**Bare six-rotor drone frame, 1000 mm class**

**Who needs it and why**
- Survey and inspection crews who fit their own motors, propellers, battery and electronics.
- They work outdoors, travel by car and need a closed airframe that goes together quickly.

**Goals**
- 1000 mm between opposite motors; 18 inch propellers.
- 1 kg payload; take-off mass up to 6.5 kg.
- Bare frame: 1.6 kg.
- Packs down by hand, without tools. No packed piece larger than 550 × 550 × 300 mm.
- Battery reached without tools.
- No wiring outside, and no loose motor plugs to forget.
- The crew can tell the nose from a distance.

**Loads and duty**
- 25 N thrust per motor; proof load 75 N upward at each.
- 20 N where the battery sits, 10 N on the payload mount.
- Landings at 0.7 m/s sink without permanent set.
- Motor faces parallel within 1°.
- Light rain and dust, −10 to 40 °C.

**Must fit**
- Motors of 45 to 50 mm diameter: four M3 on a 25 mm circle, 12 mm centre clearance; 22.2 V, 8 A in hover, 25 A peak.
- Six 40 A speed controllers, cooled with the body closed.
- Battery up to 180 × 65 × 60 mm.
- Flight controllers with 30.5 or 45 mm hole squares; satellite antenna inside.
- Gimbal plates with four M3 holes on a 50 to 90 mm square; 200 mm free height below.

**Business**
- 300 frames a year; factory cost aim US$600.
- Our shop and regular suppliers cover machining, sheet and tube work, welding, casting, plastics moulding and forming, printing, routing, rubber and finishing. Fibre lay-up would be bought outside.

---

**What the brief means in numbers**

1. **Arm loads.** At 75 N, an arm joint 240.5 mm from the centre sees 75 × 259.5 mm = 19.5 N m. Neighbouring motors are 500 mm apart, so 18 inch propellers (457 mm) leave 43 mm between discs.

2. **Landing load.** 6.5 kg at 0.7 m/s brings 1.6 J. The legs chosen below give about 15 mm, which adds 64 N × 15 mm = 0.96 J. The peak is then 2 × 2.56 J / 14.9 mm = about 344 N, or 86 N per leg.

**A closed body that comes apart by hand**

3. **Plug-in arms, not folding ones.** The packed size allows the hub a radius of 275 mm. An arm hinged there and folded down hangs 545 − 275 = 270 mm below the arm plane. With 87 mm of lid above, that makes 357 mm against 300. Its leads would also flex at every fold. With plug-in arms the hub is 481 mm across and each arm 330 mm long.

4. **A drawn aluminium hub.**
   - Bought-in carbon would be lighter, but a hollow shell with six stubs takes hours of hand lay-up, which the cost aim can't bear.
   - A casting with a 2.5 mm wall would have four times the shell mass.
   - The hub is therefore two pressings of 0.6 mm 5052-H32, split in the arm plane, where both halves open freely from their dies. They are butt-welded by laser with ER5356 wire, which bridges gaps to 0.3 mm and avoids cracking.
   - A stub is 41 mm across. At its knee the proof load gives 75 × 300 / 750 mm³ = 30 MPa.

5. **A sheet frame inside.** Six ribs under the stubs, six ladder brackets between them, a floor doubler and a crown are laser-cut from 0.8 mm sheet. Tabs and slots place them in the open lower shell. Ribs and ladders lap behind the hatch's lip, so their height needn't fit exactly.

6. **The floor cools the controllers.** They are stuck to bare metal in the doubler's large windows. This should spare the body any cooling vents.

**Getting thrust from motor to hub**

7. **Arm tube.** 7075-T6, 26.9 × 0.6 mm. Stress at the cone's tip is 75 × 217 / 319 mm³ = 51 MPa. A 20 × 1 tube would weigh 20% more and have 37% less bending stiffness.

8. **Motor plate.**
   - At 1,800 a year a moulding tool pays, because plate, webs, apron and a hollow tenon come in one piece of PBT-GF30. The tenon is bonded in the tube, so thrust bypasses the cowl.
   - An aluminium sleeve in each screw hole takes the M3 clamp load, under which plastic would creep.

9. **Pod.** A blown PC cowl with a 0.8 mm wall carries no load. Its 61 mm top opening leaves 5.5 mm round a 50 mm motor. It is open below, for cooling and drainage.

10. **Coupling.**
    - A 32 mm pilot, 25 mm long with 0.06 mm play, carries the bending. A 3 mm key sets the motor upright.
    - The captive M45 × 1 collar pulls the faces together in five turns by hand. One O-ring seals the face and another drags on the collar against shaking loose; a vibration test must show that it holds.
    - The key engages 18.5 mm from home and the plugs at 7.5 mm, so they meet already aligned.
    - Two collars are red and mark the nose.

**Lid, battery and antenna**

11. **Hatch.** The battery's diagonal is 191 mm and the hatch is 211 mm. The pack lies on a routed 1.5 mm phenolic deck, with controller patterns on both sides.

12. **Lid.** A metal lid would blind the antenna, so it is formed PC, 1.25 mm thick. At 300 a year a forming tool suits the cost aim better than an injection tool. A 1.2 mm aluminium flange keeps it round between two over-centre latches. The 6 mm foam gasket has 3.6 mm of room by the sizes, and about 4.2 mm once lid and latches give. At that 30% squeeze it pushes back with about 4,170 mm² × 0.01 MPa = 42 N.

**Landing gear**

13. **Bowed legs in a common rail.**
    - Two legs slide into each box rail from opposite ends, so their moments balance in the rail. Thumb screws only retain them.
    - The legs are 14 × 8 × 0.8 tube in 7075-T6. At the rail's mouth they see 86 × 226 / 82 mm³ = about 240 MPa.
    - The bow keeps the space round the camera open.

**Leads**

14. Three 16 AWG leads per motor run inside the arm, in a loose helix whose slack lets the plug be fitted before the pod. Each coupling holds a bought three-pole connector (30 A, 60 A peak), and smaller ones (15 A, 30 A peak) serve motor and controller; both sizes cover 8 A in hover and 25 A peak. Payload leads leave through a membrane grommet in the belly. From there to the gimbal plate 14.5 mm of them would lie bare, so a rubber sleeve, 25 mm wide inside, encloses them. A membrane vent beside it lets the barometer read outside air.

**Making**
- Pressed: hub halves.
- Laser-cut: inner frame, lid flange, saddles, leg cores, backing plates; keepers, which are then bent.
- Turned and milled: sockets, spigots, collars. Milled: skid eyes.
- Sawn tube: arms, rails, skids. Rolled tube: legs.
- Injection-moulded: motor plates, connector holders. Blown: pods. Formed: lid.
- Routed laminate: deck, arcs, payload board.
- Die-cut: gasket, grommets.
- Cut from hose: payload sleeve.
- Bought: latches, connectors, O-rings, pins, snap rings, posts, straps, plugs, plate sleeves, cable grommet, vent, fasteners.

**Assembly and service**
1. Tab and weld the inner frame in the lower shell, weld on the upper shell, drill the stubs and latch flats, paint.
2. Fit port, vent and backing plates. Bond the sockets in a six-spoke jig and tighten their screws there. Fit the hub's connectors.
3. Bolt on rails, saddles, deck posts and payload board, and push the payload sleeve up through the board to the belly; build and plug in the gear.
4. Fit arcs, deck, gasket, lid and latches.
5. Build each arm in a jig that holds the motor face true to the pilot and keyway, then plug it in.

In service, arms of one propeller hand interchange (the two with red collars belong at the nose), snap rings release the coupling's connectors, and the deck lifts out after four thumb nuts. A wrong-handed arm would tip the craft at take-off, so every second socket and its spigot are bonded a quarter turn round, for which both jigs have a second key position. A wrong arm then stands with its motor on its side.

**Check against the brief**

| Target | Verdict |
|---|---|
| 1000 mm, 18 inch propellers | Met; 43 mm between discs |
| Bare frame 1.6 kg | Missed; estimated 1.84 kg, the price of metal; the buyer must be asked whether that and the stiffening below may come off the battery's share of the 6.5 kg |
| Pieces within 550 × 550 × 300 mm | Met; hub 481 mm across and 147 high, gear 440 × 281 × 245 |
| Packing by hand, battery access | Met: collars, thumb screws, latches; how quickly it goes together has to be timed |
| No outside wiring or loose motor plugs | Met; motor leads run inside the arms, and a rubber sleeve encloses the payload's from port to gimbal plate, which needs an opening in its middle for them |
| Nose visible | To be tested; two red collars, 50 mm across and 9 mm wide, mark it; beyond about 31 m that width is under one minute of arc, the eye's usual limit, so the buyer must name the distance, and a longer one needs a larger mark |
| 25 N thrust, 75 N proof | To be tested; hub estimated at 140 MPa against 193 yield, which is lower beside the welds (about 90 when annealed); the stiffening must bring any peak there below that |
| 1 kg payload, 6.5 kg take-off, deck 20 N, mount 10 N | To be tested |
| 0.7 m/s landing | To be tested; rail mouths, hole edges and belly may yield locally from about 1 m/s |
| Faces within 1° | To be tested; 0.8° estimated at worst |
| Rain, dust, −10 to 40 °C | To be tested |
| Controller fit and cooling | Fit not shown: the doubler's nose and tail windows take about 40 × 24 mm, so the buyer must give the controllers' size and the windows be cut to suit; cooling to be tested; shell estimated 21 K over the air |
| Motor, battery and flight controller fits | Met; a 65 mm wide battery reaches 1.5 mm past the strap slots, so the straps fold out under its edges |
| Antenna inside | Room under a plastic lid; reception to be tested |
| Gimbal square 50 to 90 mm | Met; slots take 48 to 94 mm |
| 200 mm below the mount | Met; 228 mm under the lowest screw head |
| US$600 | Not costed; drawn sheet, stock tube and the formed lid serve it, but parts, tools and hours must be priced before release |

Weak spots, all still open:
- The arms' first bending mode is estimated near 50 Hz, within the hover speed range, so propellers must be balanced. A chipped one could still break an arm, so arms and stub roots must be stiffened until the mode lies well above the propellers' speed at full thrust; how much has to be worked out, and a run through all speeds must show that the beat of two blades, at twice the propellers' speed, doesn't shake the arms instead.
- The gear has no damper, so it can bounce; the rebound at 0.7 m/s has to be worked out, and damping added if it could tip the craft.
- The gasket is squeezed less at the sides than at the latches; the gap there has to be worked out, and the lid's flange stiffened if the foam doesn't seal.
- The motor plate's sharp inside corners raise its stress. A crack could free a running motor, so the mould must round them; the radius has to be worked out.

The model that follows has neither the stiffening nor the rounded corners yet. They, the other open points and the buyer's answers hold up its release.

design.py (build123d, millimetres) builds the pieces and their assembly, and ends with product, the parts list, where each made piece names the folder of its shop programs. Its other words: bodies: what moves as one, the first standing still; joins: how the copies of a body hold; joints: a tree, each at 0 in the pose drawn; stops: copies that meet at the end of a range; couples: gears, screws, belts and cables; cables: drawn only; order: each copy with the way it comes from, and how far; show: about six seconds of the product at work; carries: the load of its use; yearly: how many are made in a year; spec: the ratings, loads, sizes and flows of such a product; drives: what moves each axis; tools: tool points with their payload. Part 1 of 2:

FILE: design.py
"""Enclosed hexacopter airframe, 1000 mm class, as it is sold: without motors, controllers or propellers."""

import functools
from collections import namedtuple
from math import atan2, cos, degrees, hypot, radians, sin, sqrt, tan

from build123d import *



# Layout. Heights called _Z are measured from the plane of the arms; the nose points to -y.
ARMS, MOTOR_R = 6, 500
ARM_HEIGHT = 290
RED_ARMS = (4, 5)
GLUE = 0.2  # bond line
PLATE_T = 1.5  # deck and deck arcs
M2_CLEAR, M3_CLEAR, M3_HEAD_D = 2.4, 3.4, 5.7

# Hub shell: an ellipsoid with a flat belly, a stepped rim and six blended stubs
HUB_R = 139
HUB_B = 74  # the ellipsoid's half height
HUB_WALL = 0.6  # two pressings, butt-welded by laser in the plane of the arms and dressed flush
BELLY_Z, BELLY_BLEND = -44, 10
LEDGE_Z, LEDGE_R, LAND_Z, LAND_R, RIM_BEND = 36, 117, 40, 113, 1.8
LIP_R, LIP_Z, HATCH_D = 107, 32, 211  # the hatch's edge is turned down and in, and makes the rim a stiff ring
ROOT_D, STUB_TAPER, STUB_KNEE, STUB_END, STUB_BLEND = 41, 6, 200, 235, 20
SEAT_Z, SEAT_DEPTH = 19, 0.8  # flats under the two latches
PORT_D, PORT_FLANGE_D, PORT_FLANGE_T = 16, 21, 1.5  # M16 membrane grommet in the belly, for the payload's leads
VENT_AT, VENT_HOLE, VENT_D, VENT_T = (0, -30), 5, 12, 0.3  # breather in the belly, so that the barometer reads the outside air

# Arm: a drawn tube. Root and cone are the outside of its spigot.
TUBE_D, TUBE_WALL = 26.9, 0.6
CONE_START, CONE_END, CONE_TIP_D = 269, 283, 28.3
PIN_HOLE = 3.2  # where the tips of the Arm screws pin the tube

# Pod: an egg-shaped cowl that carries no load, on a neck over the tube
POD_R, POD_EDGE, POD_BLEND, POD_TOP_D = 45, 3, 10, 61
POD_B, POD_WIDEST_Z, POD_TOP_Z, POD_BOTTOM_Z, POD_BOTTOM_D = 64, -12, 32, -31, 82  # side view
POD_WALL, NECK_END = 0.8, 58

# Motor plate: four M3 on a 25 mm circle, the usual face of 45 to 50 mm outrunners. Lengths along the arm are from the motor's axis.
MOUNT_D, MOUNT_Z = 78.8, 16  # its edge, under the cowl
MOTOR_BORE, MOTOR_PCD = 12, 25
LIMITER_D, LIMITER_KNURL = 4.5, 0.05  # a flush sleeve in each screw hole takes the clamp load, under which the moulding would creep
WINDOW_R, SPOKE_W, WINDOW_CORNER = (17.5, 29), 16.5, 2
MOUNT_T, MOUNT_RIM_T, PAD_T, DRAFT = 1.2, 1, 2, 0.5
APRON_R, APRON_T, APRON_FACE, APRON_HALF_W, APRON_DRAFT = 15.5, 1.9, 31, 14.8, 0.7  # a horseshoe under the plate, from the tube's end round the motor's screws
APRON_EDGE = ((-26, -14), (0, 3), (12, 8))  # its lower edge, seen from the side
WEB_R, WEB_END, WEB_T, WEB_DEPTH = 16, 33, 1.1, 4  # a ring that closes the horseshoe, and a web under each spoke
TENON_END, TENON_WALL, SHOULDER_D = 50, 1.3, 27.4  # the plate's hollow tenon, bonded in the tube
POD_SCREW_AT, POD_SCREW_D, POD_SCREW_L, POD_SCREW_HOLE, POD_SCREW_PILOT = 35.5, 2.2, 6.5, 2.3, 1.8  # through tube and tenon: it pins the plate as the bonding jig sets it
BOSS_W, BOSS_H, BOSS_END = 4.4, 6.3, 39

# Coupling. Its lengths are measured along the arm from the face where socket and spigot meet.
JOINT_R = 240.5
COLLAR_D, COLLAR_W, COLLAR_EDGE = 50, 9, 0.8
FLUTES, FLUTE_D, FLUTE_DEPTH = 18, 6, 0.6
THREAD_D, THREAD_P, THREAD_L, THREAD_RELIEF_D = 45, 1, 5, 45.3  # M45 x 1
FLANGE_D, FLANGE_T, LIP_D = 43.4, 2, 41.6
BRAKE_RING_D, BRAKE_CORD, BRAKE_GROOVE_W = 40, 1, 1.3  # an O-ring that drags on the collar's lip, so that it can't shake loose
PILOT_D, PILOT_L, PILOT_PLAY, PILOT_BORE, PILOT_END_GAP = 32, 25, 0.06, 30, 0.5
LEAD_IN, SMALL_EDGE = 0.5, 0.3
SCREW_RING, SCREW_ANGLES = 18, (45, 135, 225, 315)  # each side of the collar's middle
COLLAR_MID = COLLAR_W / 2 - THREAD_L
SOCKET_D = ROOT_D - 2 * (HUB_WALL + GLUE)  # the stubs are welded over copper plugs, which size their bores
SOCKET_HEAD, SOCKET_L, SOCKET_LIP_D = JOINT_R - STUB_END - GLUE, 32, 26.5
SOCKET_WAISTS = ((31.6, -30.5, -26.5), (33.6, -26.5, -21), (33.6, -16, -10.5))  # diameter, from and to
TUBE_START, TUBE_STOP_D, TIP_LAND = -2.5, 25.7, 4  # the tube is bonded at the flange and again at the cone's tip
SPIGOT_SKIN, BRAKE_BORE, BRAKE_END, BAND_BORE, BAND_L = 0.8, 38.2, 4.5, 34.4, 4.6  # the root is hollow, but for a band under its screws
SEAL_BORE, SEAL_CORD, SEAL_SEAT_D, SEAL_SEAT_L = 31.5, 1.5, 34.3, 2.1  # at the flange: it seals only as the collar closes, and so traps no air
KEY_D, KEY_L, KEY_AT, KEY_TIP_R, KEY_PRESS = 3, 5, -8, 14.6, 0.03  # in the socket; the pilot meets it 18.5 from home, the plugs meet at 7.5
KEYWAY_W, KEYWAY_FLOOR_R, KEYWAY_FLARE = 3.08, 14, (1.5, 2.5)

# Each plug of the coupling sits in a holder that a lug clocks and a ring retains, and that floats in its seat
HOLDER_SEAT_D, HOLDER_FLOAT, HOLDER_T, CUP_H, CUP_PLAY, CUP_LEDGE = 29, 0.2, 1.2, 3.5, 0.05, 1
LUG_D, NOTCH_W, ARM_HOLDER_AT = 2.8, 3.4, -4
GATE_FLAT = 0.6  # on the holder's rim, so that the gate's vestige stays clear of the seat
CIRCLIP_D, CIRCLIP_BORE, CIRCLIP_T, CIRCLIP_GAP, CIRCLIP_GROOVE_W, CIRCLIP_LAND = 30, 27, 0.5, 6, 0.6, 1.2

# Three-pole connectors: Amass MT60 in the coupling; at motor and controller Amass MT30, which passes the plate's windows and bore
Plug = namedtuple("Plug", "pole_r pole_d body_r nose_r body_l nose_l cup_l")
MT60, MT30 = Plug(3.5, 3.5, 3.6, 2.7, 8, 8, 3), Plug(2.6, 2, 2.6, 1.8, 7, 6, 2.5)
LEAD_D = 2.8
GROMMET_T, GROMMET_SQUEEZE = 6, 0.6  # EPDM of 60 Shore A: it seals the tenon, and holds its plug while the motor's is pushed on
SLACK_R, SLACK_QUARTERS, SLACK_SPAN = 9.5, 9, (26, 184)  # the arm's leads lie in a loose helix, so that their plug reaches the grommet before the pod is on the tube
BAY_PLUG = (74, -33)  # radius and height at which each rib carries its controller's plug

# Lid: a dome on a short skirt, with two flat scoops that leave a band to lift it by
LID_R = 120
LID_WALL = 1.25
LID_EDGE_Z, LID_KNEE_Z, LID_TOP_Z, LID_DRAFT, LID_BLEND = 36.6, 45, 87, 4, 5  # side view
SCOOP_Z, BAND_W, BAND_DRAFT, SCOOP_BLEND, SCOOP_EDGE = 67.5, 72, 18, 4, 4
GASKET_R, GASKET_T, GASKET_SHUT = (107.5, 113.5), 6, 3.6  # extra-soft closed-cell foam, ASTM D1056 grade 0, about 10 kPa at 30 %; drawn at its free height
RING_R, RING_FLAT, RING_T = (104, 117.4), 117.1, 1.2  # the lid's inner flange
SKIRT_FLAT = 0.75  # depth of the flats under the keepers
LID_SCREW_Z, KEEPER_SCREW_X = 41.1, 3  # below the flange, and so outside the seal

# The two draw latches. Places are (up the slope, off the shell) from the middle of their flat on the hub.
STRIP_T, FOOT_W, FOOT_END, FOOT_SCREW_X, LATCH_SCREW_AT = 0.8, 17, 8, 6.3, -5
PIVOT_D, PIVOT_PLAY, KNUCKLE_R = 2, 0.1, 2.2
LEVER_PIN, LOOP_PIN = (6.5, 3.5), (-0.5, 2.9)
LEVER_W, LEVER_TAIL, LEVER_RANGE = 8, -13, 100
WIRE_D, LOOP_L, LOOP_W, LOOP_NECK_W, LOOP_TILT = 1.5, 21, 13.8, 9.2, -7
KEEPER_W, KEEPER_T, KEEPER_BEND, KEEPER_TAB = 11, 1, 1, (2.3, -2.1)  # the tab's ends are measured up the skirt from its screws
HOOK_W, HOOK_NECK, HOOK_ANGLE, HOOK_TAIL = 6, (0.5, 2), 125, 1.2
BACKING_W, LID_BACKING_W, LID_BACKING_L, BACKING_T, BACKING_BED = 6, 4.4, 20, 2, 0.15

# Inner frame: flat sheet, tabbed together in the open lower shell and welded by laser
FRAME_T, TAB_PLAY, WELD_GAP = 0.8, 0.2, 0.1
DOUBLER_R, DOUBLER_RIM, DOUBLER_EYE, DOUBLER_SPOKE, DOUBLER_BAR = 108, 101, (12, 20), 7, 9
FLOOR_Z = BELLY_Z + HUB_WALL + FRAME_T
POST_R, POST_ANGLE, POST_L, POST_STUD = 95, 35, 20, 8
SHELF_Z = FLOOR_Z + POST_L
HEAD_R, HEAD_Z = LIP_R + HUB_WALL + WELD_GAP, 38  # ribs and ladders lap behind the hatch's lip, so that their height needn't fit
RIB_TOE, RIB_HEEL, RIB_HEAD_W, RIB_TABS, RIB_TAB_L = 13, 138, 5, (26, 90), 8
RIB_HOLES, RIB_HOLE_D, RIB_BAYS, RIB_BAR = (26, 42, 58, 91), 12, ((-14, -1), (2, 18)), 3.5
CROWN_R, CROWN_TAB = (9, 23), (15, 21)
LADDER_FOOT_R, LADDER_W, LADDER_HEAD, LADDER_BAR, LADDER_TABS, LADDER_TAB_L = 104.5, 26, 34, 3.5, (-8, 8), 6
ARC_W, ARC_SPAN = 13, 128
DECK_D, DECK_Z = 208, SHELF_Z + PLATE_T
STRAP_SLOT, STRAP_SLOT_PITCH = (97, 5), 19
TIE_SLOT, TIE_SLOT_SIDE, END_TIE_SLOTS, SIDE_TIE_SLOTS = (28, 5), 22, (60, 72, 84), (61, 76)
CONTROLLER_SQUARES, CONTROLLER_X = (30.5, 45), 68.5  # the two usual hole patterns of flight controllers, on either side of a pack up to 76 wide
STRAP_W, STRAP_T, STRAP_Y, STRAP_REACH, PACK_H = 20, 1.2, 36, 56, 65

# Landing gear
LEG_Y, LEG_W = 83, 14
LEG_T, LEG_WALL, LEG_CORNER = 8, 0.8, 0.8
LEG_KNEE, LEG_BOW_R, LEG_BOW, LEG_FOOT = 51, 224, 82, 20  # side view
SKID_D, SKID_WALL, SKID_L, PLUG_HEAD, PLUG_L = 8, 0.8, 440, 2, 8
EYE_R, EYE_PLAY, EYE_SLIT, EYE_SCREW_AT, EYE_JAW, EYE_CORNER = 6.5, 0.1, 3, 9.5, 13.5, 1
TONGUE_L, TONGUE_PLAY = 10, 0.3
CORE_L, CORE_T, LOCK_X = 8, 4, 14
RAIL_L, RAIL_W, RAIL_H, RAIL_WALL, RAIL_MOUTH, STOP_D = 100, 16, 10, 0.8, 0.4, 3  # a box tube whose ends lie under two ribs
SADDLE_X, SADDLE_T, SADDLE_W, SADDLE_FLOOR, SADDLE_CORNER, EAR_Y = 24, 6, 32, 2.5, 1, 12.5
BOARD_D, BOARD_T, BOARD_NOTCH = 186, 2, 8
GIMBAL_SLOT, GIMBAL_SLOT_R, BOARD_BORE = 36, 50, 29.6
SLEEVE_D, SLEEVE_WALL, SLEEVE_L = 30, 2.5, 15  # rubber hose round the payload's leads, pressed in the board's bore; it stands 0.5 proud, for the gimbal plate to close on
BOARD_WINDOW_R, BOARD_SPOKE_W, BOARD_PAD = (26, 83), 20, 9

TUBE_SEAT_D, TENON_D = TUBE_D + GLUE, TUBE_D - 2 * TUBE_WALL - GLUE
TENON_BORE = TENON_D - 2 * TENON_WALL
SPIGOT_L, SPIGOT_BORE = CONE_END - JOINT_R, ROOT_D - 2 * SPIGOT_SKIN
HUB_HOLDER_AT = ARM_HOLDER_AT - 2 * (HOLDER_T + MT60.body_l) - MT60.nose_l - PILOT_END_GAP
LADDER_LEAN = degrees(atan2(LIP_R + HUB_WALL - LADDER_FOOT_R, LIP_Z - FLOOR_Z))

TONGUE_W, TONGUE_T = (size - 2 * LEG_WALL - TONGUE_PLAY for size in (LEG_W, LEG_T))
RAIL_BOTTOM = ARM_HEIGHT + BELLY_Z - RAIL_H
SADDLE_BOTTOM = RAIL_BOTTOM - SADDLE_FLOOR
LEG_START, LEG_HEIGHT = STOP_D / 2, RAIL_BOTTOM + RAIL_WALL + LEG_T / 2
EYE_OFFSET = EYE_R - LEG_T / 2
DOWN_LEG, INWARD = Vector(cos(radians(LEG_BOW)), 0, -sin(radians(LEG_BOW))), Vector(-sin(radians(LEG_BOW)), 0, -cos(radians(LEG_BOW)))
LEG_END = Vector(LEG_KNEE, 0, LEG_HEIGHT - LEG_BOW_R) - INWARD * LEG_BOW_R + DOWN_LEG * LEG_FOOT
EYE_L = (EYE_R - (LEG_END + INWARD * EYE_OFFSET).Z) / DOWN_LEG.Z
SKID_AT = LEG_END + INWARD * EYE_OFFSET + DOWN_LEG * EYE_L

SEAT_SKIN_R = HUB_R * sqrt(1 - (SEAT_Z / HUB_B) ** 2)
SEAT_TILT = degrees(atan2(SEAT_Z / HUB_B**2, SEAT_SKIN_R / HUB_R**2))
SEAT = Pos(0, -SEAT_SKIN_R, SEAT_Z) * Rot(X=90 - SEAT_TILT) * Pos(0, 0, -SEAT_DEPTH)
SKIRT = Pos(0, -LID_R + (LID_SCREW_Z - LID_EDGE_Z) * tan(radians(LID_DRAFT)), LID_SCREW_Z) * Rot(X=90 - LID_DRAFT) * Pos(0, 0, -SKIRT_FLAT)
LOOP = Pos(0, *LOOP_PIN) * Rot(X=LOOP_TILT)
HOOK_AT = tuple((LOOP * Pos(0, LOOP_L, 0)).position)[1:]
# The keeper's ramp runs from the bend at the foot of its tab to the bend round the loop's bar
RAMP = (SKIRT.inverse() * SEAT * LOOP * Pos(0, LOOP_L + KEEPER_BEND - WIRE_D / 2, 0)).position - Vector(0, KEEPER_TAB[1], KEEPER_T + KEEPER_BEND)
RAMP_ANGLE = degrees(atan2(RAMP.Z, -RAMP.Y))
ENDS = (Rot(Z=0), Rot(Z=180))
ALONG_ARM = Location(Plane(origin=(0, 0, 0), x_dir=(0, 0, 1), z_dir=(1, 0, 0)))
SLEEVE_SCREWS = [Rot(Z=angle) * Pos(ROOT_D / 2, 0, 0) * Rot(Y=90) for angle in SCREW_ANGLES]
LATCH_SCREWS = [Pos(side * FOOT_SCREW_X, LATCH_SCREW_AT, 0) for side in (-1, 1)]
KEEPER_SCREWS = [Pos(side * KEEPER_SCREW_X, 0, 0) for side in (-1, 1)]
MOTOR_HOLES = PolarLocations(MOTOR_PCD / 2, 4, start_angle=45).locations
POD_SCREW = Pos(-POD_SCREW_AT, 0, -TUBE_D / 2) * Rot(X=180)
QUARTERS = [(1, 1), (1, -1), (-1, -1), (-1, 1)]
POSTS = [(i * POST_R * cos(radians(POST_ANGLE)), j * POST_R * sin(radians(POST_ANGLE))) for i, j in QUARTERS]
BOARD_HOLES = [(i * SADDLE_X, j * (LEG_Y - EAR_Y)) for i, j in QUARTERS]
RAIL_HOLES = BOARD_HOLES + [(i * SADDLE_X, j * (LEG_Y + EAR_Y)) for i, j in QUARTERS]
SADDLE_HOLES = [Pos(side * EAR_Y, SADDLE_FLOOR + RAIL_H, SADDLE_T / 2) * Rot(X=-90) for side in (-1, 1)]
LOCKS = [(i * LOCK_X, j * LEG_Y) for i, j in QUARTERS]
STANDING = (Align.CENTER, Align.CENTER, Align.MIN)
HANGING = (Align.CENTER, Align.CENTER, Align.MAX)


# ---------------------------------------------------------------- shells

@functools.cache
def hub_form(inset, end):
    """The hub's form, inset from its skin, with the hatch shut and the stubs closed at the radius end."""
    r, inside, step = ROOT_D / 2 - inset, 100, inset * tan(atan2(LAND_Z - LEDGE_Z, LEDGE_R - LAND_R) / 2)
    land = [(LAND_R - step, LAND_Z - inset), (LIP_R + inset, LAND_Z - inset)]
    feet = [(LEDGE_R - step, LEDGE_Z - inset), (LIP_R + inset, LIP_Z - inset)]
    with BuildPart(mode=Mode.PRIVATE) as stub:
        with BuildSketch():
            Polygon((inside, 0), (end, 0), (end, r), (STUB_KNEE, r), (inside, r + (STUB_KNEE - inside) * tan(radians(STUB_TAPER))), align=None)
        revolve(axis=Axis.X)
    with BuildPart(mode=Mode.PRIVATE) as form:
        with BuildSketch(Plane.XZ.rotated((0, 0, 180 / ARMS))):
            Ellipse(HUB_R - inset, HUB_B - inset)
            split(bisect_by=Plane.YZ)
        revolve(axis=Axis.Z)
        with PolarLocations(0, ARMS):
            add(stub.part)
        fillet(form.edges().filter_by(GeomType.BSPLINE), STUB_BLEND + inset)
        with BuildSketch(Plane.XZ.rotated((0, 0, 180 / ARMS))) as side:
            Polygon((0, BELLY_Z + inset), (MOTOR_R, BELLY_Z + inset), (MOTOR_R, LEDGE_Z - inset), feet[0], *land, feet[1], (0, LIP_Z - inset), align=None)
            for corners, radius in ((land, RIM_BEND - inset), (feet, RIM_BEND - HUB_WALL + inset)):
                fillet([side.vertices().sort_by_distance(corner)[0] for corner in corners], radius)
        revolve(axis=Axis.Z, mode=Mode.INTERSECT)
        fillet(form.faces().sort_by(Axis.Z)[0].edges(), BELLY_BLEND - inset)
        fillet(form.faces().filter_by(Plane.XY).sort_by(Axis.Z)[-2].outer_wire().edges(), RIM_BEND - inset)
        with Locations([turn * SEAT * Pos(0, 0, -inset) for turn in ENDS]):
            Box(40, 24, 3, align=STANDING, mode=Mode.SUBTRACT)
    return form.part


STUB_HOLES = [Rot(Z=360 * k / ARMS) * Pos(JOINT_R + COLLAR_MID - SCREW_RING, 0, 0) * ALONG_ARM * screw for k in range(ARMS) for screw in SLEEVE_SCREWS]
SEAT_HOLES = [turn * SEAT * screw for turn in ENDS for screw in LATCH_SCREWS]
BELLY_HOLES = [((x, y), M3_CLEAR) for x, y in RAIL_HOLES + POSTS] + [((0, 0), PORT_D), (VENT_AT, VENT_HOLE)]
SKIRT_HOLES = [turn * SKIRT * screw for turn in ENDS for screw in KEEPER_SCREWS]


@functools.cache
def hub_shell():
    skin, room = hub_form(0, STUB_END), hub_form(HUB_WALL, STUB_END + 1)
    with BuildPart(mode=Mode.PRIVATE) as shell:
        add(skin)
        add(room, mode=Mode.SUBTRACT)
        with Locations(STUB_HOLES):
            Cylinder(M3_CLEAR / 2, 4 * HUB_WALL, mode=Mode.SUBTRACT)
    return shell.part


@functools.cache
def make_hub():
    """The lower shell. Its floor is the heat sink of the motor controllers, which are stuck to it in the doubler's six large windows."""
    shell = hub_shell()
    with BuildPart() as hub:
        add(shell)
        split(bisect_by=Plane.XY, keep=Keep.BOTTOM)
        for at, d in BELLY_HOLES:
            with Locations((*at, BELLY_Z)):
                Cylinder(d / 2, 4 * HUB_WALL, mode=Mode.SUBTRACT)
    return hub.part


@functools.cache
def make_hub_top():
    shell = hub_shell()
    with BuildPart() as top:
        add(shell)
        split(bisect_by=Plane.XY, keep=Keep.TOP)
        with Locations((0, 0, LIP_Z)):
            Cylinder(HATCH_D / 2, 4 * HUB_WALL, mode=Mode.SUBTRACT)
        with Locations(SEAT_HOLES):
            Cylinder(M2_CLEAR / 2, 4 * HUB_WALL, mode=Mode.SUBTRACT)
    return top.part


@functools.cache
def pod_form(inset, end):
    """The pod's form about the motor's axis, inset from its skin, with the neck closed at the distance end."""
    neck = TUBE_SEAT_D / 2 + POD_WALL - inset
    with BuildPart(mode=Mode.PRIVATE) as form:
        with BuildSketch(Plane.XZ):
            with Locations((0, POD_WIDEST_Z)):
                Ellipse(POD_R - inset, POD_B - inset)
            with Locations((0, POD_BOTTOM_Z + inset)):
                Rectangle(2 * POD_R, POD_TOP_Z - POD_BOTTOM_Z - 2 * inset, align=Align.MIN, mode=Mode.INTERSECT)
        revolve(axis=Axis.Z)
        fillet(form.edges().filter_by(GeomType.CIRCLE), POD_EDGE - inset)
        with BuildSketch():
            Rectangle(end, neck, align=(Align.MAX, Align.MIN))
        revolve(axis=Axis.X)
        fillet([e for e in form.edges().filter_by(GeomType.BSPLINE) if e.center().X < 0 and abs(e.center().Z) < neck + 1], POD_BLEND + inset)
    return form.part


@functools.cache
def make_pod():
    skin, room = pod_form(0, NECK_END), pod_form(POD_WALL, NECK_END + 1)
    with BuildPart() as pod:
        add(skin)
        add(room, mode=Mode.SUBTRACT)
        for z, d in ((POD_TOP_Z, POD_TOP_D), (POD_BOTTOM_Z, POD_BOTTOM_D)):
            with Locations((0, 0, z)):
                Cylinder(d / 2, 4 * POD_WALL, mode=Mode.SUBTRACT)
    return pod.part


@functools.cache
def lid_form(inset, bottom):
    """The lid's form, inset from its skin, with the skirt run down to the height bottom."""
    lean, rise = tan(radians(LID_DRAFT)), LID_TOP_Z - LID_KNEE_Z
    skirt = lambda z: (LID_R - inset - (z - LID_EDGE_Z) * lean, z)
    dome = ((LID_R - (LID_KNEE_Z - LID_EDGE_Z) * lean) ** 2 + rise**2) / (2 * rise)
    wall, floor, high = BAND_W / 2 - inset * tan(radians(45 - BAND_DRAFT / 2)), SCOOP_Z - inset, 30
    with BuildPart(mode=Mode.PRIVATE) as form:
        with BuildSketch(Plane.XZ) as side:
            with Locations((0, LID_TOP_Z - dome)):
                Circle(dome - inset)
            Polygon((0, bottom), skirt(bottom), skirt(LID_TOP_Z + 1), (0, LID_TOP_Z + 1), align=None, mode=Mode.INTERSECT)
            fillet(side.vertices().sort_by(Axis.X)[-2], LID_BLEND - inset)
        revolve(axis=Axis.Z)
        with BuildSketch(Plane.YZ) as scoops:
            Polygon((wall, floor), (LID_R, floor), (LID_R, floor + high), (wall - high * tan(radians(BAND_DRAFT)), floor + high), align=None)
            fillet(scoops.vertices().group_by(Axis.Y)[0].sort_by(Axis.X)[0], SCOOP_BLEND + inset)
            mirror(about=Plane.YZ)
        extrude(amount=LID_R, both=True, mode=Mode.SUBTRACT)
        fillet([edge for wire in form.faces().filter_by(GeomType.SPHERE)[0].inner_wires() for edge in wire.edges()], SCOOP_EDGE - inset)
        with Locations([turn * SKIRT * Pos(0, 0, -inset) for turn in ENDS]):
            Box(40, 30, 3, align=STANDING, mode=Mode.SUBTRACT)
    return form.part


@functools.cache
def make_lid():
    skin, room = lid_form(0, LID_EDGE_Z), lid_form(LID_WALL, LID_EDGE_Z - 1)
    with BuildPart() as lid:
        add(skin)
        add(room, mode=Mode.SUBTRACT)
        with Locations(SKIRT_HOLES):
            Cylinder(M2_CLEAR / 2, 4 * LID_WALL, mode=Mode.SUBTRACT)
    return lid.part


# ---------------------------------------------------------------- couplings, about z, with the key toward +x

def chamfered(*corners):
    """The points of a turned outline; a corner given as (diameter, z, size) is chamfered."""
    points = [Vector(corner[0] / 2, corner[1]) for corner in corners]
    outline = []
    for k, (corner, point) in enumerate(zip(corners, points)):
        beside = (points[k - 1], points[(k + 1) % len(points)])
        outline += [point + (other - point).normalized() * corner[2] for other in beside] if len(corner) > 2 else [point]
    return [(p.X, p.Y) for p in outline]


def groove(inner_d, outer_d, start, end):
    """The ring between two diameters that a groove takes out."""
    with BuildPart(mode=Mode.PRIVATE) as ring:
        with Locations((0, 0, start)):
            Cylinder(outer_d / 2, end - start, align=STANDING)
            Cylinder(inner_d / 2, end - start, align=STANDING, mode=Mode.SUBTRACT)
    return ring.part


SOCKET_FLOOR = -PILOT_L - PILOT_END_GAP
THREAD_EDGE = 0.7 * THREAD_P
SOCKET_HOLES = [Pos(0, 0, COLLAR_MID - SCREW_RING) * screw for screw in SLEEVE_SCREWS]
SPIGOT_HOLES = [Pos(0, 0, COLLAR_MID + SCREW_RING) * screw for screw in SLEEVE_SCREWS]
TUBE_END = MOTOR_R - APRON_FACE - JOINT_R
TUBE_HOLE = ALONG_ARM.inverse() * Pos(MOTOR_R - JOINT_R, 0, 0) * POD_SCREW
HUB_GROOVE_AT, ARM_GROOVE_AT = HUB_HOLDER_AT + HOLDER_T, ARM_HOLDER_AT - HOLDER_T - CIRCLIP_GROOVE_W
BAND = [COLLAR_MID + SCREW_RING + side * BAND_L / 2 for side in (-1, 1)]
CONE_SLOPE = (ROOT_D - CONE_TIP_D) / 2 / (CONE_END - CONE_START)
INNER_KNEE = CONE_START - JOINT_R - SPIGOT_SKIN * CONE_SLOPE / 2
INNER_TIP_D = SPIGOT_BORE - 2 * CONE_SLOPE * (SPIGOT_L - TIP_LAND - INNER_KNEE)


@functools.cache
def make_socket():
    grooves = [groove(d, THREAD_D, start, end) for d, start, end in SOCKET_WAISTS]
    grooves.append(groove(SOCKET_LIP_D, CIRCLIP_D, HUB_GROOVE_AT, HUB_GROOVE_AT + CIRCLIP_GROOVE_W))
    with BuildPart() as socket:
        with BuildSketch(Plane.XZ):
            Polygon(*chamfered(
                (SOCKET_LIP_D, -SOCKET_L), (SOCKET_D, -SOCKET_L, LEAD_IN), (SOCKET_D, -SOCKET_HEAD), (THREAD_D, -SOCKET_HEAD, THREAD_EDGE), (THREAD_D, 0, THREAD_EDGE),
                (SEAL_SEAT_D, 0, SMALL_EDGE), (SEAL_SEAT_D, -SEAL_SEAT_L), (PILOT_D, -SEAL_SEAT_L, SMALL_EDGE), (PILOT_D, SOCKET_FLOOR), (HOLDER_SEAT_D, SOCKET_FLOOR, LEAD_IN),
                (HOLDER_SEAT_D, HUB_HOLDER_AT), (SOCKET_LIP_D, HUB_HOLDER_AT)), align=None)
        revolve(axis=Axis.Z)
        add(grooves, mode=Mode.SUBTRACT)
        with BuildSketch(Plane.XY.offset(SOCKET_FLOOR)):
            with Locations((-HOLDER_SEAT_D / 4, 0)):
                SlotCenterToCenter(HOLDER_SEAT_D / 2, NOTCH_W)
        extrude(amount=-SOCKET_L, mode=Mode.SUBTRACT)
        with Locations(SOCKET_HOLES):
            Cylinder(3 / 2, ROOT_D / 4, align=HANGING, mode=Mode.SUBTRACT)
        with Locations(Pos(0, 0, KEY_AT) * Rot(Y=90)):
            Cylinder((KEY_D - KEY_PRESS) / 2, ROOT_D, align=STANDING, mode=Mode.SUBTRACT)
    return socket.part


@functools.cache
def make_spigot():
    """Pilot, flange, root and cone. One flared keyway takes both the socket's key and the lug of the arm's holder."""
    pilot, land, (flare, flare_l) = PILOT_D - PILOT_PLAY, ARM_GROOVE_AT - CIRCLIP_LAND, KEYWAY_FLARE
    grooves = [groove(BRAKE_RING_D, THREAD_D, FLANGE_T, FLANGE_T + BRAKE_GROOVE_W), groove(TUBE_STOP_D, CIRCLIP_D, ARM_GROOVE_AT, ARM_GROOVE_AT + CIRCLIP_GROOVE_W)]
    with BuildPart() as spigot:
        with BuildSketch(Plane.XZ):
            Polygon(*chamfered(
                (PILOT_BORE, -PILOT_L), (pilot, -PILOT_L, LEAD_IN), (pilot, 0), (FLANGE_D, 0), (FLANGE_D, FLANGE_T), (ROOT_D, FLANGE_T), (ROOT_D, CONE_START - JOINT_R), (CONE_TIP_D, SPIGOT_L),
                (TUBE_SEAT_D, SPIGOT_L, SMALL_EDGE), (TUBE_SEAT_D, SPIGOT_L - TIP_LAND), (INNER_TIP_D, SPIGOT_L - TIP_LAND), (SPIGOT_BORE, INNER_KNEE),
                (SPIGOT_BORE, BAND[1]), (BAND_BORE, BAND[1]), (BAND_BORE, BAND[0]), (SPIGOT_BORE, BAND[0]), (SPIGOT_BORE, BRAKE_END), (BRAKE_BORE, BRAKE_END), (BRAKE_BORE, FLANGE_T),
                (TUBE_SEAT_D, FLANGE_T, SMALL_EDGE), (TUBE_SEAT_D, TUBE_START), (TUBE_STOP_D, TUBE_START), (TUBE_STOP_D, ARM_HOLDER_AT), (HOLDER_SEAT_D, ARM_HOLDER_AT),
                (HOLDER_SEAT_D, land), (PILOT_BORE, land - LEAD_IN)), align=None)
        revolve(axis=Axis.Z)
        add(grooves, mode=Mode.SUBTRACT)
        with BuildSketch(Plane.YZ.offset(KEYWAY_FLOOR_R)):
            with Locations((0, ARM_HOLDER_AT - PILOT_L / 2)):
                SlotCenterToCenter(PILOT_L, KEYWAY_W, rotation=90)
            Polygon((-KEYWAY_W / 2 - flare, -PILOT_L), (KEYWAY_W / 2 + flare, -PILOT_L), (KEYWAY_W / 2, flare_l - PILOT_L), (-KEYWAY_W / 2, flare_l - PILOT_L), align=None)
        extrude(amount=PILOT_D / 2, mode=Mode.SUBTRACT)
        with Locations(SPIGOT_HOLES):
            Cylinder(3 / 2, ROOT_D / 4, align=HANGING, mode=Mode.SUBTRACT)
    return spigot.part


@functools.cache
def make_arm():
    """The holes at both ends are drilled in one jig, so that their play is enough for the bonding jig to set the motor upright."""
    with BuildPart() as arm:
        with BuildSketch(Plane.XY.offset(TUBE_START)):
            Circle(TUBE_D / 2)
            Circle(TUBE_D / 2 - TUBE_WALL, mode=Mode.SUBTRACT)
        extrude(amount=TUBE_END - TUBE_START)
        with Locations(SPIGOT_HOLES):
            Cylinder(PIN_HOLE / 2, ROOT_D / 4, align=HANGING, mode=Mode.SUBTRACT)
        with Locations(TUBE_HOLE):
            Cylinder(POD_SCREW_HOLE / 2, 4 * TUBE_WALL, mode=Mode.SUBTRACT)
    return arm.part


@functools.cache
def make_collar():
    back = COLLAR_W - THREAD_L
    with BuildPart() as collar:
        with BuildSketch(Plane.XZ):
            Polygon(*chamfered(
                (THREAD_D, -THREAD_L), (COLLAR_D, -THREAD_L, COLLAR_EDGE), (COLLAR_D, back, COLLAR_EDGE), (LIP_D, back, SMALL_EDGE), (LIP_D, FLANGE_T, SMALL_EDGE),
                (THREAD_RELIEF_D, FLANGE_T), (THREAD_RELIEF_D, 0), (THREAD_D, 0)), align=None)
        revolve(axis=Axis.Z)
        with PolarLocations(COLLAR_D / 2 - FLUTE_DEPTH + FLUTE_D / 2, FLUTES):
            Cylinder(FLUTE_D / 2, 2 * COLLAR_W, mode=Mode.SUBTRACT)
    return collar.part


# ---------------------------------------------------------------- mouldings

def poles(plug):
    return [(plug.pole_r * cos(radians(120 * k)), plug.pole_r * sin(radians(120 * k))) for k in range(3)]


def trefoil(plug, r):
    """The rounded triangle of a connector, r round its three poles."""
    with BuildSketch(mode=Mode.PRIVATE) as outline:
        Polygon(*poles(plug), align=None)
        offset(amount=r)
    return outline.sketch


def apron():
    """The wall under the motor plate: deep where it meets the tube, shallow on the far side."""
    under, r, corner = MOUNT_Z - MOUNT_T, APRON_R + APRON_T, hypot(APRON_FACE, APRON_HALF_W)
    touch = atan2(APRON_HALF_W, -APRON_FACE) - atan2(sqrt(corner**2 - r**2), r)
    side = [(r * cos(touch), r * sin(touch)), (-APRON_FACE, APRON_HALF_W)]
    (_, lowest), (_, highest) = APRON_EDGE[0], APRON_EDGE[-1]
    with BuildSketch(Plane.XY.offset(under), mode=Mode.PRIVATE) as outside:
        with BuildLine():
            Polyline(*side, *[(x, -y) for x, y in reversed(side)])
            ThreePointArc((side[0][0], -side[0][1]), (r, 0), side[0])
        make_face()
    with BuildPart(mode=Mode.PRIVATE) as wall:
        extrude(outside.sketch, amount=under - lowest, dir=(0, 0, -1), taper=APRON_DRAFT)
        extrude(offset(outside.sketch, amount=-APRON_T, kind=Kind.INTERSECTION, mode=Mode.PRIVATE), amount=under - lowest, dir=(0, 0, -1), taper=-APRON_DRAFT, mode=Mode.SUBTRACT)
        with BuildSketch(Plane.XZ):
            Polygon(*APRON_EDGE, (corner, highest), (corner, lowest), align=None)
        extrude(amount=corner, both=True, mode=Mode.SUBTRACT)
    return wall.part


def tenon_bore():
    """The way through the tenon for the motor's leads, with a boss left along its floor for the Pod screw."""
    with BuildPart(mode=Mode.PRIVATE) as bore:
        with BuildSketch(Plane.YZ.offset(-TENON_END)):
            Circle(TENON_BORE / 2)
        extrude(amount=TENON_END - APRON_FACE + 2 * APRON_T, taper=DRAFT)
        with BuildSketch(Plane.YZ.offset(-BOSS_END)):
            with Locations((0, BOSS_H - TENON_D / 2)):
                Rectangle(BOSS_W, BOSS_H, align=(Align.CENTER, Align.MAX))
        extrude(amount=BOSS_END, taper=-DRAFT, mode=Mode.SUBTRACT)
    return bore.part


@functools.cache
def motor_plate_moulding():
    """A spoked plate on a hollow tenon: the motor's thrust goes straight into the tube, whose end squares the plate by its shoulder."""
    wall, bore, under, flare = apron(), tenon_bore(), MOUNT_Z - MOUNT_T, WEB_DEPTH * tan(radians(DRAFT))
    with BuildSketch(mode=Mode.PRIVATE) as windows:
        Circle(WINDOW_R[1])
        Circle(WINDOW_R[0], mode=Mode.SUBTRACT)
        for angle in (45, 135):
            Rectangle(MOUNT_D, SPOKE_W, rotation=angle, mode=Mode.SUBTRACT)
        fillet(windows.vertices().filter_by(lambda v: abs(v.Y) > 0.1), WINDOW_CORNER)
    with BuildPart(mode=Mode.PRIVATE) as plate:
        with BuildSketch(Plane.XZ):
            Polygon((MOTOR_BORE / 2, MOUNT_Z), (MOTOR_BORE / 2, MOUNT_Z - PAD_T), (WEB_R - flare, MOUNT_Z - PAD_T), (WEB_R, under - WEB_DEPTH), (WEB_R + WEB_T, under - WEB_DEPTH),
                    (WEB_R + WEB_T + flare, under), (hypot(APRON_FACE, APRON_HALF_W), under), (MOUNT_D / 2, MOUNT_Z - MOUNT_RIM_T), (MOUNT_D / 2, MOUNT_Z), align=None)
        revolve(axis=Axis.Z)
        add(wall)
        with BuildSketch(Plane.XY.offset(under)):
            with PolarLocations(WEB_R + WEB_T / 2, 4, start_angle=45):
                Rectangle(WEB_END - WEB_R, WEB_T, align=(Align.MIN, Align.CENTER))
        extrude(amount=-WEB_DEPTH, taper=DRAFT)
        for d, length, taper in ((SHOULDER_D, APRON_T / 2, 0), (TENON_D, APRON_FACE - TENON_END, DRAFT)):
            with BuildSketch(Plane.YZ.offset(-APRON_FACE)):
                Circle(d / 2)
            extrude(amount=length, taper=taper)
        chamfer(plate.faces().sort_by(Axis.X)[0].edges(), SMALL_EDGE)
        add(bore, mode=Mode.SUBTRACT)
        with BuildSketch(Plane.XY.offset(MOUNT_Z)):
            add(windows.sketch)
            with Locations(MOTOR_HOLES):
                Circle(LIMITER_D / 2)
        extrude(amount=-PAD_T, mode=Mode.SUBTRACT)
    return plate.part


@functools.cache
def make_motor_plate():
    moulding = motor_plate_moulding()
    with BuildPart() as plate:
        add(moulding)
        with Locations(POD_SCREW):
            Cylinder(POD_SCREW_PILOT / 2, TUBE_D / 2, align=HANGING, mode=Mode.SUBTRACT)
    return plate.part


@functools.cache
def make_holder():
    """A disc with its lug toward +x, and a cup in which the plug stands on a ledge."""
    cup, pocket, window = (trefoil(MT60, MT60.body_r + more).rotate(Axis.Z, -90) for more in (CUP_PLAY + HOLDER_T, CUP_PLAY, -CUP_LEDGE))
    r = HOLDER_SEAT_D / 2 - HOLDER_FLOAT
    with BuildPart() as holder:
        with BuildSketch():
            Circle(r)
            with Locations((r - LUG_D / 2, 0)):
                SlotCenterToCenter(LUG_D, LUG_D)
            with Locations((GATE_FLAT - r, 0)):
                Rectangle(r, r, align=(Align.MAX, Align.CENTER), mode=Mode.SUBTRACT)
            add(window, mode=Mode.SUBTRACT)
        extrude(amount=HOLDER_T)
        for outline, taper, mode in ((cup, DRAFT, Mode.ADD), (pocket, -DRAFT, Mode.SUBTRACT)):
            with BuildSketch(Plane.XY.offset(HOLDER_T)):
                add(outline)
            extrude(amount=CUP_H, dir=(0, 0, 1), taper=taper, mode=mode)
    return holder.part


# ---------------------------------------------------------------- flat pieces, lying on z = 0

@functools.cache
def make_grommet():
    window = trefoil(MT30, MT30.body_r - GROMMET_SQUEEZE)
    with BuildPart() as grommet:
        with BuildSketch():
            Circle(TENON_BORE / 2 + GROMMET_SQUEEZE)
            add(window, mode=Mode.SUBTRACT)
        extrude(amount=GROMMET_T)
    return grommet.part


@functools.cache
def make_payload_sleeve():
    """It reaches from the belly, round the cable port, to the gimbal plate."""
    with BuildPart() as sleeve:
        with BuildSketch():
            Circle(SLEEVE_D / 2)
            Circle(SLEEVE_D / 2 - SLEEVE_WALL, mode=Mode.SUBTRACT)
        extrude(amount=SLEEVE_L)
    return sleeve.part


@functools.cache
def make_doubler():
    """It spreads the loads of posts and leg rails over the belly, and its slots place the ribs and ladders."""
    slot = FRAME_T + TAB_PLAY
    with BuildSketch(mode=Mode.PRIVATE) as windows:
        Circle(DOUBLER_RIM)
        Circle(DOUBLER_EYE[1], mode=Mode.SUBTRACT)
        for k in range(ARMS // 2):
            Rectangle(2 * DOUBLER_R, DOUBLER_SPOKE, rotation=360 * k / ARMS, mode=Mode.SUBTRACT)
        for x, y in POSTS:
            with Locations((x, y)), Locations(Rot(Z=degrees(atan2(y, x))) * Pos(DOUBLER_BAR / 2, 0)):
                SlotCenterToCenter(DOUBLER_BAR, DOUBLER_BAR, mode=Mode.SUBTRACT)
        for x, y in BOARD_HOLES:
            with Locations((x, y)), Locations(Rot(Z=90 if y > 0 else -90) * Pos(LEG_Y / 2, 0)):
                Rectangle(LEG_Y, DOUBLER_BAR, mode=Mode.SUBTRACT)
        with GridLocations(0, 2 * (LEG_Y - EAR_Y), 1, 2):
            Rectangle(2 * (LEG_Y - EAR_Y) / tan(radians(360 / ARMS)), DOUBLER_BAR, mode=Mode.SUBTRACT)
        fillet(windows.vertices(), 2)
    with BuildPart() as doubler:
        with BuildSketch():
            Circle(DOUBLER_R)
            Circle(DOUBLER_EYE[0], mode=Mode.SUBTRACT)
            add(windows.sketch, mode=Mode.SUBTRACT)
            with Locations(RAIL_HOLES + POSTS):
                Circle(M3_CLEAR / 2, mode=Mode.SUBTRACT)
            with PolarLocations(0, ARMS), Locations([(r, 0) for r in RIB_TABS]):
                Rectangle(RIB_TAB_L + TAB_PLAY, slot, mode=Mode.SUBTRACT)
            with PolarLocations(0, ARMS), Locations([(x, -LADDER_FOOT_R - FRAME_T / 2) for x in LADDER_TABS]):
                Rectangle(LADDER_TAB_L + TAB_PLAY, slot, mode=Mode.SUBTRACT)
        extrude(amount=FRAME_T)
    return doubler.part


@functools.cache
def make_rib():
    """A beam from under a stub to the hub's middle, with a shelf for the arc, a rest for the deck and a strut up to the rim; x is the radius and y the height."""
    rest, under_crown, under_strap, heel = POST_R - ARC_W / 2 - 1, DECK_Z - FRAME_T, DECK_Z - 1.5 * STRAP_T, SHELF_Z + 3
    room = section(hub_form(HUB_WALL + WELD_GAP, STUB_END), Plane.XZ).rotate(Axis.X, -90)
    window = trefoil(MT30, MT30.body_r + GLUE / 2)
    strut = [(RIB_HEEL, heel), (HEAD_R + RIB_HEAD_W, HEAD_Z - RIB_HEAD_W), (HEAD_R + RIB_HEAD_W / 2, HEAD_Z), (HEAD_R, HEAD_Z)]
    edge = lambda z: RIB_HEEL + (strut[1][0] - RIB_HEEL) * (z - heel) / (strut[1][1] - heel)
    with BuildPart() as rib:
        with BuildSketch() as side:
            Polygon((RIB_TOE, FLOOR_Z), (DOUBLER_R + 1, FLOOR_Z), (DOUBLER_R + 1, BELLY_Z), (RIB_HEEL, BELLY_Z), *strut, (HEAD_R, SHELF_Z), (rest, SHELF_Z), (rest - 3, DECK_Z),
                    (STRAP_REACH + 3, DECK_Z), (STRAP_REACH, under_strap), (CROWN_R[1] + 3, under_strap), (CROWN_R[1], under_crown), (RIB_TOE, under_crown), align=None)
            fillet(side.vertices().sort_by_distance((HEAD_R, SHELF_Z))[0], 4)
            with Locations([(r, FLOOR_Z) for r in RIB_TABS]):
                Rectangle(RIB_TAB_L, FRAME_T - 2 * WELD_GAP, align=(Align.CENTER, Align.MAX))
            with Locations((CROWN_TAB[0], under_crown)):
                Rectangle(CROWN_TAB[1] - CROWN_TAB[0], FRAME_T - WELD_GAP, align=Align.MIN)
            add(room, mode=Mode.INTERSECT)
            with Locations(Pos(BAY_PLUG) * Rot(Z=90)):
                add(window, mode=Mode.SUBTRACT)
            with Locations([(r, (FLOOR_Z + SHELF_Z) / 2) for r in RIB_HOLES]):
                Circle(RIB_HOLE_D / 2, mode=Mode.SUBTRACT)
            with BuildSketch(mode=Mode.SUBTRACT) as bays:
                for low, high in RIB_BAYS:
                    Polygon((HEAD_R + RIB_BAR, low), (edge(low) - RIB_BAR, low), (edge(high) - RIB_BAR, high), (HEAD_R + RIB_BAR, high), align=None)
                fillet(bays.vertices(), 1.5)
        extrude(amount=FRAME_T, dir=(0, 0, 1))
    return rib.part


@functools.cache
def make_crown():
    """It ties the six ribs' upper edges together, and bears the middle of the deck."""
    with BuildPart() as crown:
        with BuildSketch():
            Circle(CROWN_R[1])
            Circle(CROWN_R[0], mode=Mode.SUBTRACT)
            with PolarLocations(sum(CROWN_TAB) / 2, ARMS):
                Rectangle(CROWN_TAB[1] - CROWN_TAB[0] + TAB_PLAY, FRAME_T + TAB_PLAY, mode=Mode.SUBTRACT)
        extrude(amount=FRAME_T)
    return crown.part


@functools.cache
def make_ladder():
    """An upright between two stubs that props the rim on the belly; y is the height over the doubler."""
    half, head, bays, top = LADDER_W / 2, LADDER_HEAD / 2, 3, HEAD_Z - FLOOR_Z
    bay = (top - LADDER_BAR) / bays
    right = [(half, 0), (half, top - 12), (head, top - LADDER_BAR), (head, top)]
    with BuildPart() as ladder:
        with BuildSketch() as face:
            Polygon(*right, *[(-x, y) for x, y in reversed(right)], align=None)
            fillet(face.vertices().group_by(Axis.Y)[1], 6)
            with Locations([(x, 0) for x in LADDER_TABS]):
                Rectangle(LADDER_TAB_L, FRAME_T - 2 * WELD_GAP, align=(Align.CENTER, Align.MAX))
            with Locations((0, top / 2)), GridLocations(0, bay, 1, bays):
                RectangleRounded(LADDER_W - 2 * LADDER_BAR, bay - LADDER_BAR, 2, mode=Mode.SUBTRACT)
        extrude(amount=FRAME_T)
    return ladder.part


CONTROLLER_HOLES = [(side * CONTROLLER_X + i * square / 2, j * square / 2) for side in (1, -1) for square in CONTROLLER_SQUARES for i, j in QUARTERS]


@functools.cache
def make_deck_arc():
    """It is pierced for the heads of the two controller screws that stand over it."""
    with BuildPart() as arc:
        with BuildSketch():
            with BuildLine(mode=Mode.PRIVATE) as middle:
                CenterArc((0, 0), POST_R, -ARC_SPAN / 2, ARC_SPAN)
            SlotArc(middle.line.edge(), ARC_W)
            with Locations(POSTS[:2]):
                Circle(M3_CLEAR / 2, mode=Mode.SUBTRACT)
            with Locations(sorted(CONTROLLER_HOLES)[-2:]):
                Circle(M3_HEAD_D / 2 + 0.4, mode=Mode.SUBTRACT)
        extrude(amount=PLATE_T)
    return arc.part

@functools.cache
def make_deck():
    """The pack lies along y in the middle."""
    with BuildPart() as deck:
        with BuildSketch():
            Circle(DECK_D / 2)
            with GridLocations(STRAP_SLOT_PITCH, 0, 4, 1):
                SlotOverall(*STRAP_SLOT, rotation=90, mode=Mode.SUBTRACT)
            with Locations([(i * x, j * TIE_SLOT_SIDE) for x in SIDE_TIE_SLOTS for i, j in QUARTERS]):
                SlotOverall(*TIE_SLOT, rotation=90, mode=Mode.SUBTRACT)
            with Locations([(i * TIE_SLOT_SIDE, j * y) for y in END_TIE_SLOTS for i, j in QUARTERS]):
                SlotOverall(*TIE_SLOT, mode=Mode.SUBTRACT)
            with Locations(POSTS + CONTROLLER_HOLES):
                Circle(M3_CLEAR / 2, mode=Mode.SUBTRACT)
        extrude(amount=PLATE_T)
    return deck.part


@functools.cache
def make_payload_board():
    with BuildSketch(mode=Mode.PRIVATE) as windows:
        Circle(BOARD_WINDOW_R[1])
        Circle(BOARD_WINDOW_R[0], mode=Mode.SUBTRACT)
        Rectangle(BOARD_D, 2 * (LEG_Y - EAR_Y - BOARD_PAD), mode=Mode.INTERSECT)
        for angle in (45, 135):
            Rectangle(BOARD_D, BOARD_SPOKE_W, rotation=angle, mode=Mode.SUBTRACT)
        fillet(windows.vertices().filter_by(lambda v: abs(v.Y) > 0.1), 4)
    with BuildPart() as board:
        with BuildSketch():
            Circle(BOARD_D / 2)
            Circle(BOARD_BORE / 2, mode=Mode.SUBTRACT)
            add(windows.sketch, mode=Mode.SUBTRACT)
            with PolarLocations(GIMBAL_SLOT_R, 4, start_angle=45):
                SlotOverall(GIMBAL_SLOT, M3_CLEAR, mode=Mode.SUBTRACT)
            with Locations(BOARD_HOLES):
                Circle(M3_CLEAR / 2, mode=Mode.SUBTRACT)
            with Locations([(x, y * (1 + BOARD_NOTCH / LEG_Y)) for x, y in LOCKS]):
                SlotCenterToCenter(2 * BOARD_NOTCH, BOARD_NOTCH, rotation=90, mode=Mode.SUBTRACT)
        extrude(amount=BOARD_T)
    return board.part


@functools.cache
def make_lid_flange():
    """An unbroken ring that bears on the gasket and keeps the lid round between its two latches; its edge seats in the lid's knee, in a fillet of elastic glue."""
    with BuildPart() as flange:
        with BuildSketch():
            Circle(RING_R[1])
            Circle(RING_R[0], mode=Mode.SUBTRACT)
            Rectangle(2 * LID_R, 2 * RING_FLAT, mode=Mode.INTERSECT)
        extrude(amount=RING_T)
    return flange.part


@functools.cache
def make_gasket():
    with BuildPart() as gasket:
        with BuildSketch():
            Circle(GASKET_R[1])
            Circle(GASKET_R[0], mode=Mode.SUBTRACT)
        extrude(amount=GASKET_T)
    return gasket.part


@functools.cache
def make_backing_plate():
    with BuildPart() as plate:
        with BuildSketch():
            SlotCenterToCenter(2 * FOOT_SCREW_X, BACKING_W)
            with GridLocations(2 * FOOT_SCREW_X, 0, 2, 1):
                Circle(2 / 2, mode=Mode.SUBTRACT)
        extrude(amount=BACKING_T)
    return plate.part


@functools.cache
def make_lid_backing():
    with BuildPart() as plate:
        with BuildSketch():
            SlotOverall(LID_BACKING_L, LID_BACKING_W)
            with Locations(KEEPER_SCREWS):
                Circle(2 / 2, mode=Mode.SUBTRACT)
        extrude(amount=BACKING_T)
    return plate.part


@functools.cache
def make_leg_core():
    """The lock's nut, bonded inside the leg's root."""
    with BuildPart() as core:
        with BuildSketch():
            RectangleRounded(CORE_L, TONGUE_W, LEAD_IN)
            Circle(3 / 2, mode=Mode.SUBTRACT)
        extrude(amount=CORE_T)
    return core.part


@functools.cache
def make_rail_saddle():
    """It straps a leg rail to the belly and carries the payload board; x is across the rail and y up."""
    with BuildPart() as saddle:
        with BuildSketch() as side:
            Rectangle(SADDLE_W, SADDLE_FLOOR + RAIL_H, align=(Align.CENTER, Align.MIN))
            fillet(side.vertices(), SADDLE_CORNER)
            with Locations((0, SADDLE_FLOOR)):
                Rectangle(RAIL_W + 2 * GLUE, RAIL_H, align=(Align.CENTER, Align.MIN), mode=Mode.SUBTRACT)
        extrude(amount=SADDLE_T)
        with Locations(SADDLE_HOLES):
            Cylinder(3 / 2, SADDLE_FLOOR + RAIL_H, align=HANGING, mode=Mode.SUBTRACT)
    return saddle.part


# ---------------------------------------------------------------- landing gear

@functools.cache
def make_leg_rail():
    """Two legs slide in from its ends to a pin in the middle. Their moments meet in the tube, and neither lock nor belly feels them."""
    with BuildPart() as rail:
        with BuildSketch(Plane.YZ):
            RectangleRounded(RAIL_W, RAIL_H, RAIL_WALL)
            Rectangle(RAIL_W - 2 * RAIL_WALL, RAIL_H - 2 * RAIL_WALL, mode=Mode.SUBTRACT)
        extrude(amount=RAIL_L / 2, both=True)
        chamfer([edge for end in (0, -1) for edge in rail.faces().sort_by(Axis.X)[end].inner_wires()[0].edges()], RAIL_MOUTH)
        Cylinder((STOP_D - KEY_PRESS) / 2, RAIL_H, mode=Mode.SUBTRACT)
        with GridLocations(2 * LOCK_X, 0, 2, 1):
            Cylinder(M3_CLEAR / 2, RAIL_H, align=HANGING, mode=Mode.SUBTRACT)
    return rail.part


@functools.cache
def make_leg():
    """A flat bow; its origin is the middle of the end that plugs into the rail."""
    with BuildPart() as leg:
        with BuildLine(Plane.XZ) as path:
            top = Line((0, 0), (LEG_KNEE - LEG_START, 0))
            bow = JernArc(top @ 1, (1, 0), LEG_BOW_R, -LEG_BOW)
            PolarLine(bow @ 1, LEG_FOOT, -LEG_BOW)
        with BuildSketch(Plane.YZ):
            RectangleRounded(LEG_W, LEG_T, LEG_CORNER)
            Rectangle(LEG_W - 2 * LEG_WALL, LEG_T - 2 * LEG_WALL, mode=Mode.SUBTRACT)
        sweep(path=path.wire())
        with Locations((LOCK_X - LEG_START, 0, 0)):
            Cylinder(M3_CLEAR / 2, LEG_T, align=HANGING, mode=Mode.SUBTRACT)
    return leg.part


@functools.cache
def make_skid_eye():
    """The leg's end, hooked round the skid (along z) and drawn shut by a screw; x points up the leg and y outward."""
    shoulder = EYE_JAW + EYE_SLIT
    with BuildPart() as eye:
        with BuildSketch() as side:
            Circle(EYE_R)
            for length, y in ((EYE_L, EYE_SLIT / 2), (EYE_JAW, -EYE_R)):
                with Locations((0, y)):
                    Rectangle(length, EYE_R - EYE_SLIT / 2, align=Align.MIN)
            with Locations((shoulder, EYE_OFFSET)):
                Rectangle(EYE_L - shoulder, LEG_T, align=(Align.MIN, Align.CENTER))
            fillet(side.vertices().sort_by_distance((EYE_JAW, -EYE_R, 0))[0], EYE_CORNER)
            fillet(side.vertices().sort_by_distance((shoulder, EYE_SLIT / 2, 0))[0], EYE_SLIT / 2)
            Rectangle(EYE_JAW, EYE_SLIT, align=(Align.MIN, Align.CENTER), mode=Mode.SUBTRACT)
            Circle((SKID_D + EYE_PLAY) / 2, mode=Mode.SUBTRACT)
        extrude(amount=LEG_W / 2, both=True)
        with BuildSketch(Plane.YZ.offset(EYE_L)):
            with Locations((EYE_OFFSET, 0)):
                Rectangle(TONGUE_T, TONGUE_W)
        extrude(amount=TONGUE_L)
        chamfer(eye.faces().sort_by(Axis.X)[-1].edges(), LEAD_IN)
        with Locations(Pos(EYE_SCREW_AT, 0, 0) * Rot(X=90)):
            Cylinder(M3_CLEAR / 2, EYE_R, align=STANDING, mode=Mode.SUBTRACT)
            Cylinder(3 / 2, EYE_R, align=HANGING, mode=Mode.SUBTRACT)
    return eye.part


@functools.cache
def make_skid():
    with BuildPart() as skid:
        with BuildSketch():
            Circle(SKID_D / 2)
            Circle(SKID_D / 2 - SKID_WALL, mode=Mode.SUBTRACT)
        extrude(amount=SKID_L / 2 - PLUG_HEAD, both=True)
    return skid.part


# ---------------------------------------------------------------- the keeper, in the frame of its flat on the lid

@functools.cache
def make_keeper():
    """A strip that is screwed to the skirt, runs out over the hub's shoulder and hooks up round the loop's bar."""
    (top, foot), bend = KEEPER_TAB, KEEPER_BEND + KEEPER_T / 2
    with BuildPart() as keeper:
        with BuildLine(Plane.YZ) as path:
            tab = Line((top, KEEPER_T / 2), (foot, KEEPER_T / 2))
            knee = JernArc(tab @ 1, tab % 1, bend, -RAMP_ANGLE)
            ramp = PolarLine(knee @ 1, RAMP.length, 180 - RAMP_ANGLE)
            hook = JernArc(ramp @ 1, ramp % 1, bend, -HOOK_ANGLE)
            PolarLine(hook @ 1, HOOK_TAIL, 180 - RAMP_ANGLE - HOOK_ANGLE)
        with BuildSketch(Plane.XZ.offset(-top)):
            Rectangle(KEEPER_W, KEEPER_T, align=(Align.CENTER, Align.MIN))
        sweep(path=path.wire())
        with BuildSketch(Plane(Pos(0, foot, KEEPER_T + KEEPER_BEND) * Rot(X=180 - RAMP_ANGLE))):
            Polygon((KEEPER_W / 2, HOOK_NECK[0]), (KEEPER_W / 2, KEEPER_W), (HOOK_W / 2, KEEPER_W), (HOOK_W / 2, HOOK_NECK[1]), align=None)
            mirror(about=Plane.YZ)
        extrude(amount=2 * bend, both=True, mode=Mode.SUBTRACT)
        with Locations(KEEPER_SCREWS):
            Cylinder(M2_CLEAR / 2, KEEPER_T, align=STANDING, mode=Mode.SUBTRACT)
    return keeper.part


# ---------------------------------------------------------------- the bought draw latch, in the frame of its flat

# A flat-footed stock latch, none of whose sizes depends on the shell; the keeper is made to suit it. Its pressings are drawn plain

@functools.cache
def make_latch_foot():
    """A screwed foot with two ears and the lever's pin between them."""
    inner, outer = LEVER_W / 2 + PIVOT_PLAY, LEVER_W / 2 + PIVOT_PLAY + STRIP_T
    with BuildPart() as foot:
        with BuildSketch():
            with Locations((0, LATCH_SCREW_AT)):
                SlotOverall(FOOT_W, 2 * (FOOT_END + LATCH_SCREW_AT) - 1)
                Rectangle(2 * outer, LEVER_PIN[0] + KNUCKLE_R - LATCH_SCREW_AT, align=(Align.CENTER, Align.MIN))
            with Locations(LATCH_SCREWS):
                Circle(M2_CLEAR / 2, mode=Mode.SUBTRACT)
        extrude(amount=STRIP_T)
        for side in (inner, -outer):
            with BuildSketch(Plane.YZ.offset(side)):
                with Locations(LEVER_PIN):
                    Circle(KNUCKLE_R)
                    Rectangle(2 * KNUCKLE_R, LEVER_PIN[1], align=(Align.CENTER, Align.MAX))
            extrude(amount=STRIP_T)
        with Locations((0, *LEVER_PIN)):
            Cylinder(PIVOT_D / 2, 2 * outer + 0.6, rotation=(0, 90, 0))
    return foot.part


@functools.cache
def make_latch_lever():
    """Shut, it lies on the foot with the loop's pull 1.4 mm past its pin; open, its heel meets the foot."""
    (u, n), back, knee = LEVER_PIN, 2.2, -7
    heel = (n - STRIP_T + back * cos(radians(LEVER_RANGE))) / sin(radians(LEVER_RANGE))
    with BuildPart() as lever:
        with BuildSketch(Plane.YZ):
            Polygon((u + heel, n + back), (knee, n + back), (LEVER_TAIL, n), (LEVER_TAIL, n - STRIP_T), (knee, STRIP_T), (LOOP_PIN[0], STRIP_T), (u, n - back), (u + 1.8, n - 1.2), align=None)
            with Locations(LEVER_PIN):
                Circle((PIVOT_D + PIVOT_PLAY) / 2, mode=Mode.SUBTRACT)
            with Locations(LOOP_PIN):
                Circle((WIRE_D + PIVOT_PLAY) / 2, mode=Mode.SUBTRACT)
        extrude(amount=LEVER_W / 2, both=True)
        with BuildSketch(Plane.YZ):
            Polygon((LOOP_PIN[0] - 2, 0), (LOOP_PIN[0] - 2, n + back - STRIP_T), (knee, n + back - STRIP_T), (LEVER_TAIL, n - STRIP_T), (LEVER_TAIL, 0), align=None)
        extrude(amount=LEVER_W / 2 - STRIP_T, both=True, mode=Mode.SUBTRACT)
    return lever.part


@functools.cache
def make_latch_loop():
    right = [(0.2, 0), (LOOP_W / 2, 0), (LOOP_W / 2, LOOP_L - 6), (LOOP_NECK_W / 2, LOOP_L - 3.5), (LOOP_NECK_W / 2, LOOP_L)]
    with BuildPart() as loop:
        with BuildLine() as path:
            FilletPolyline(*right, *[(-x, y) for x, y in reversed(right)], radius=1.3)
        with BuildSketch(Plane.YZ.offset(right[0][0])):
            Circle(WIRE_D / 2)
        sweep(path=path.wire())
    return loop.part
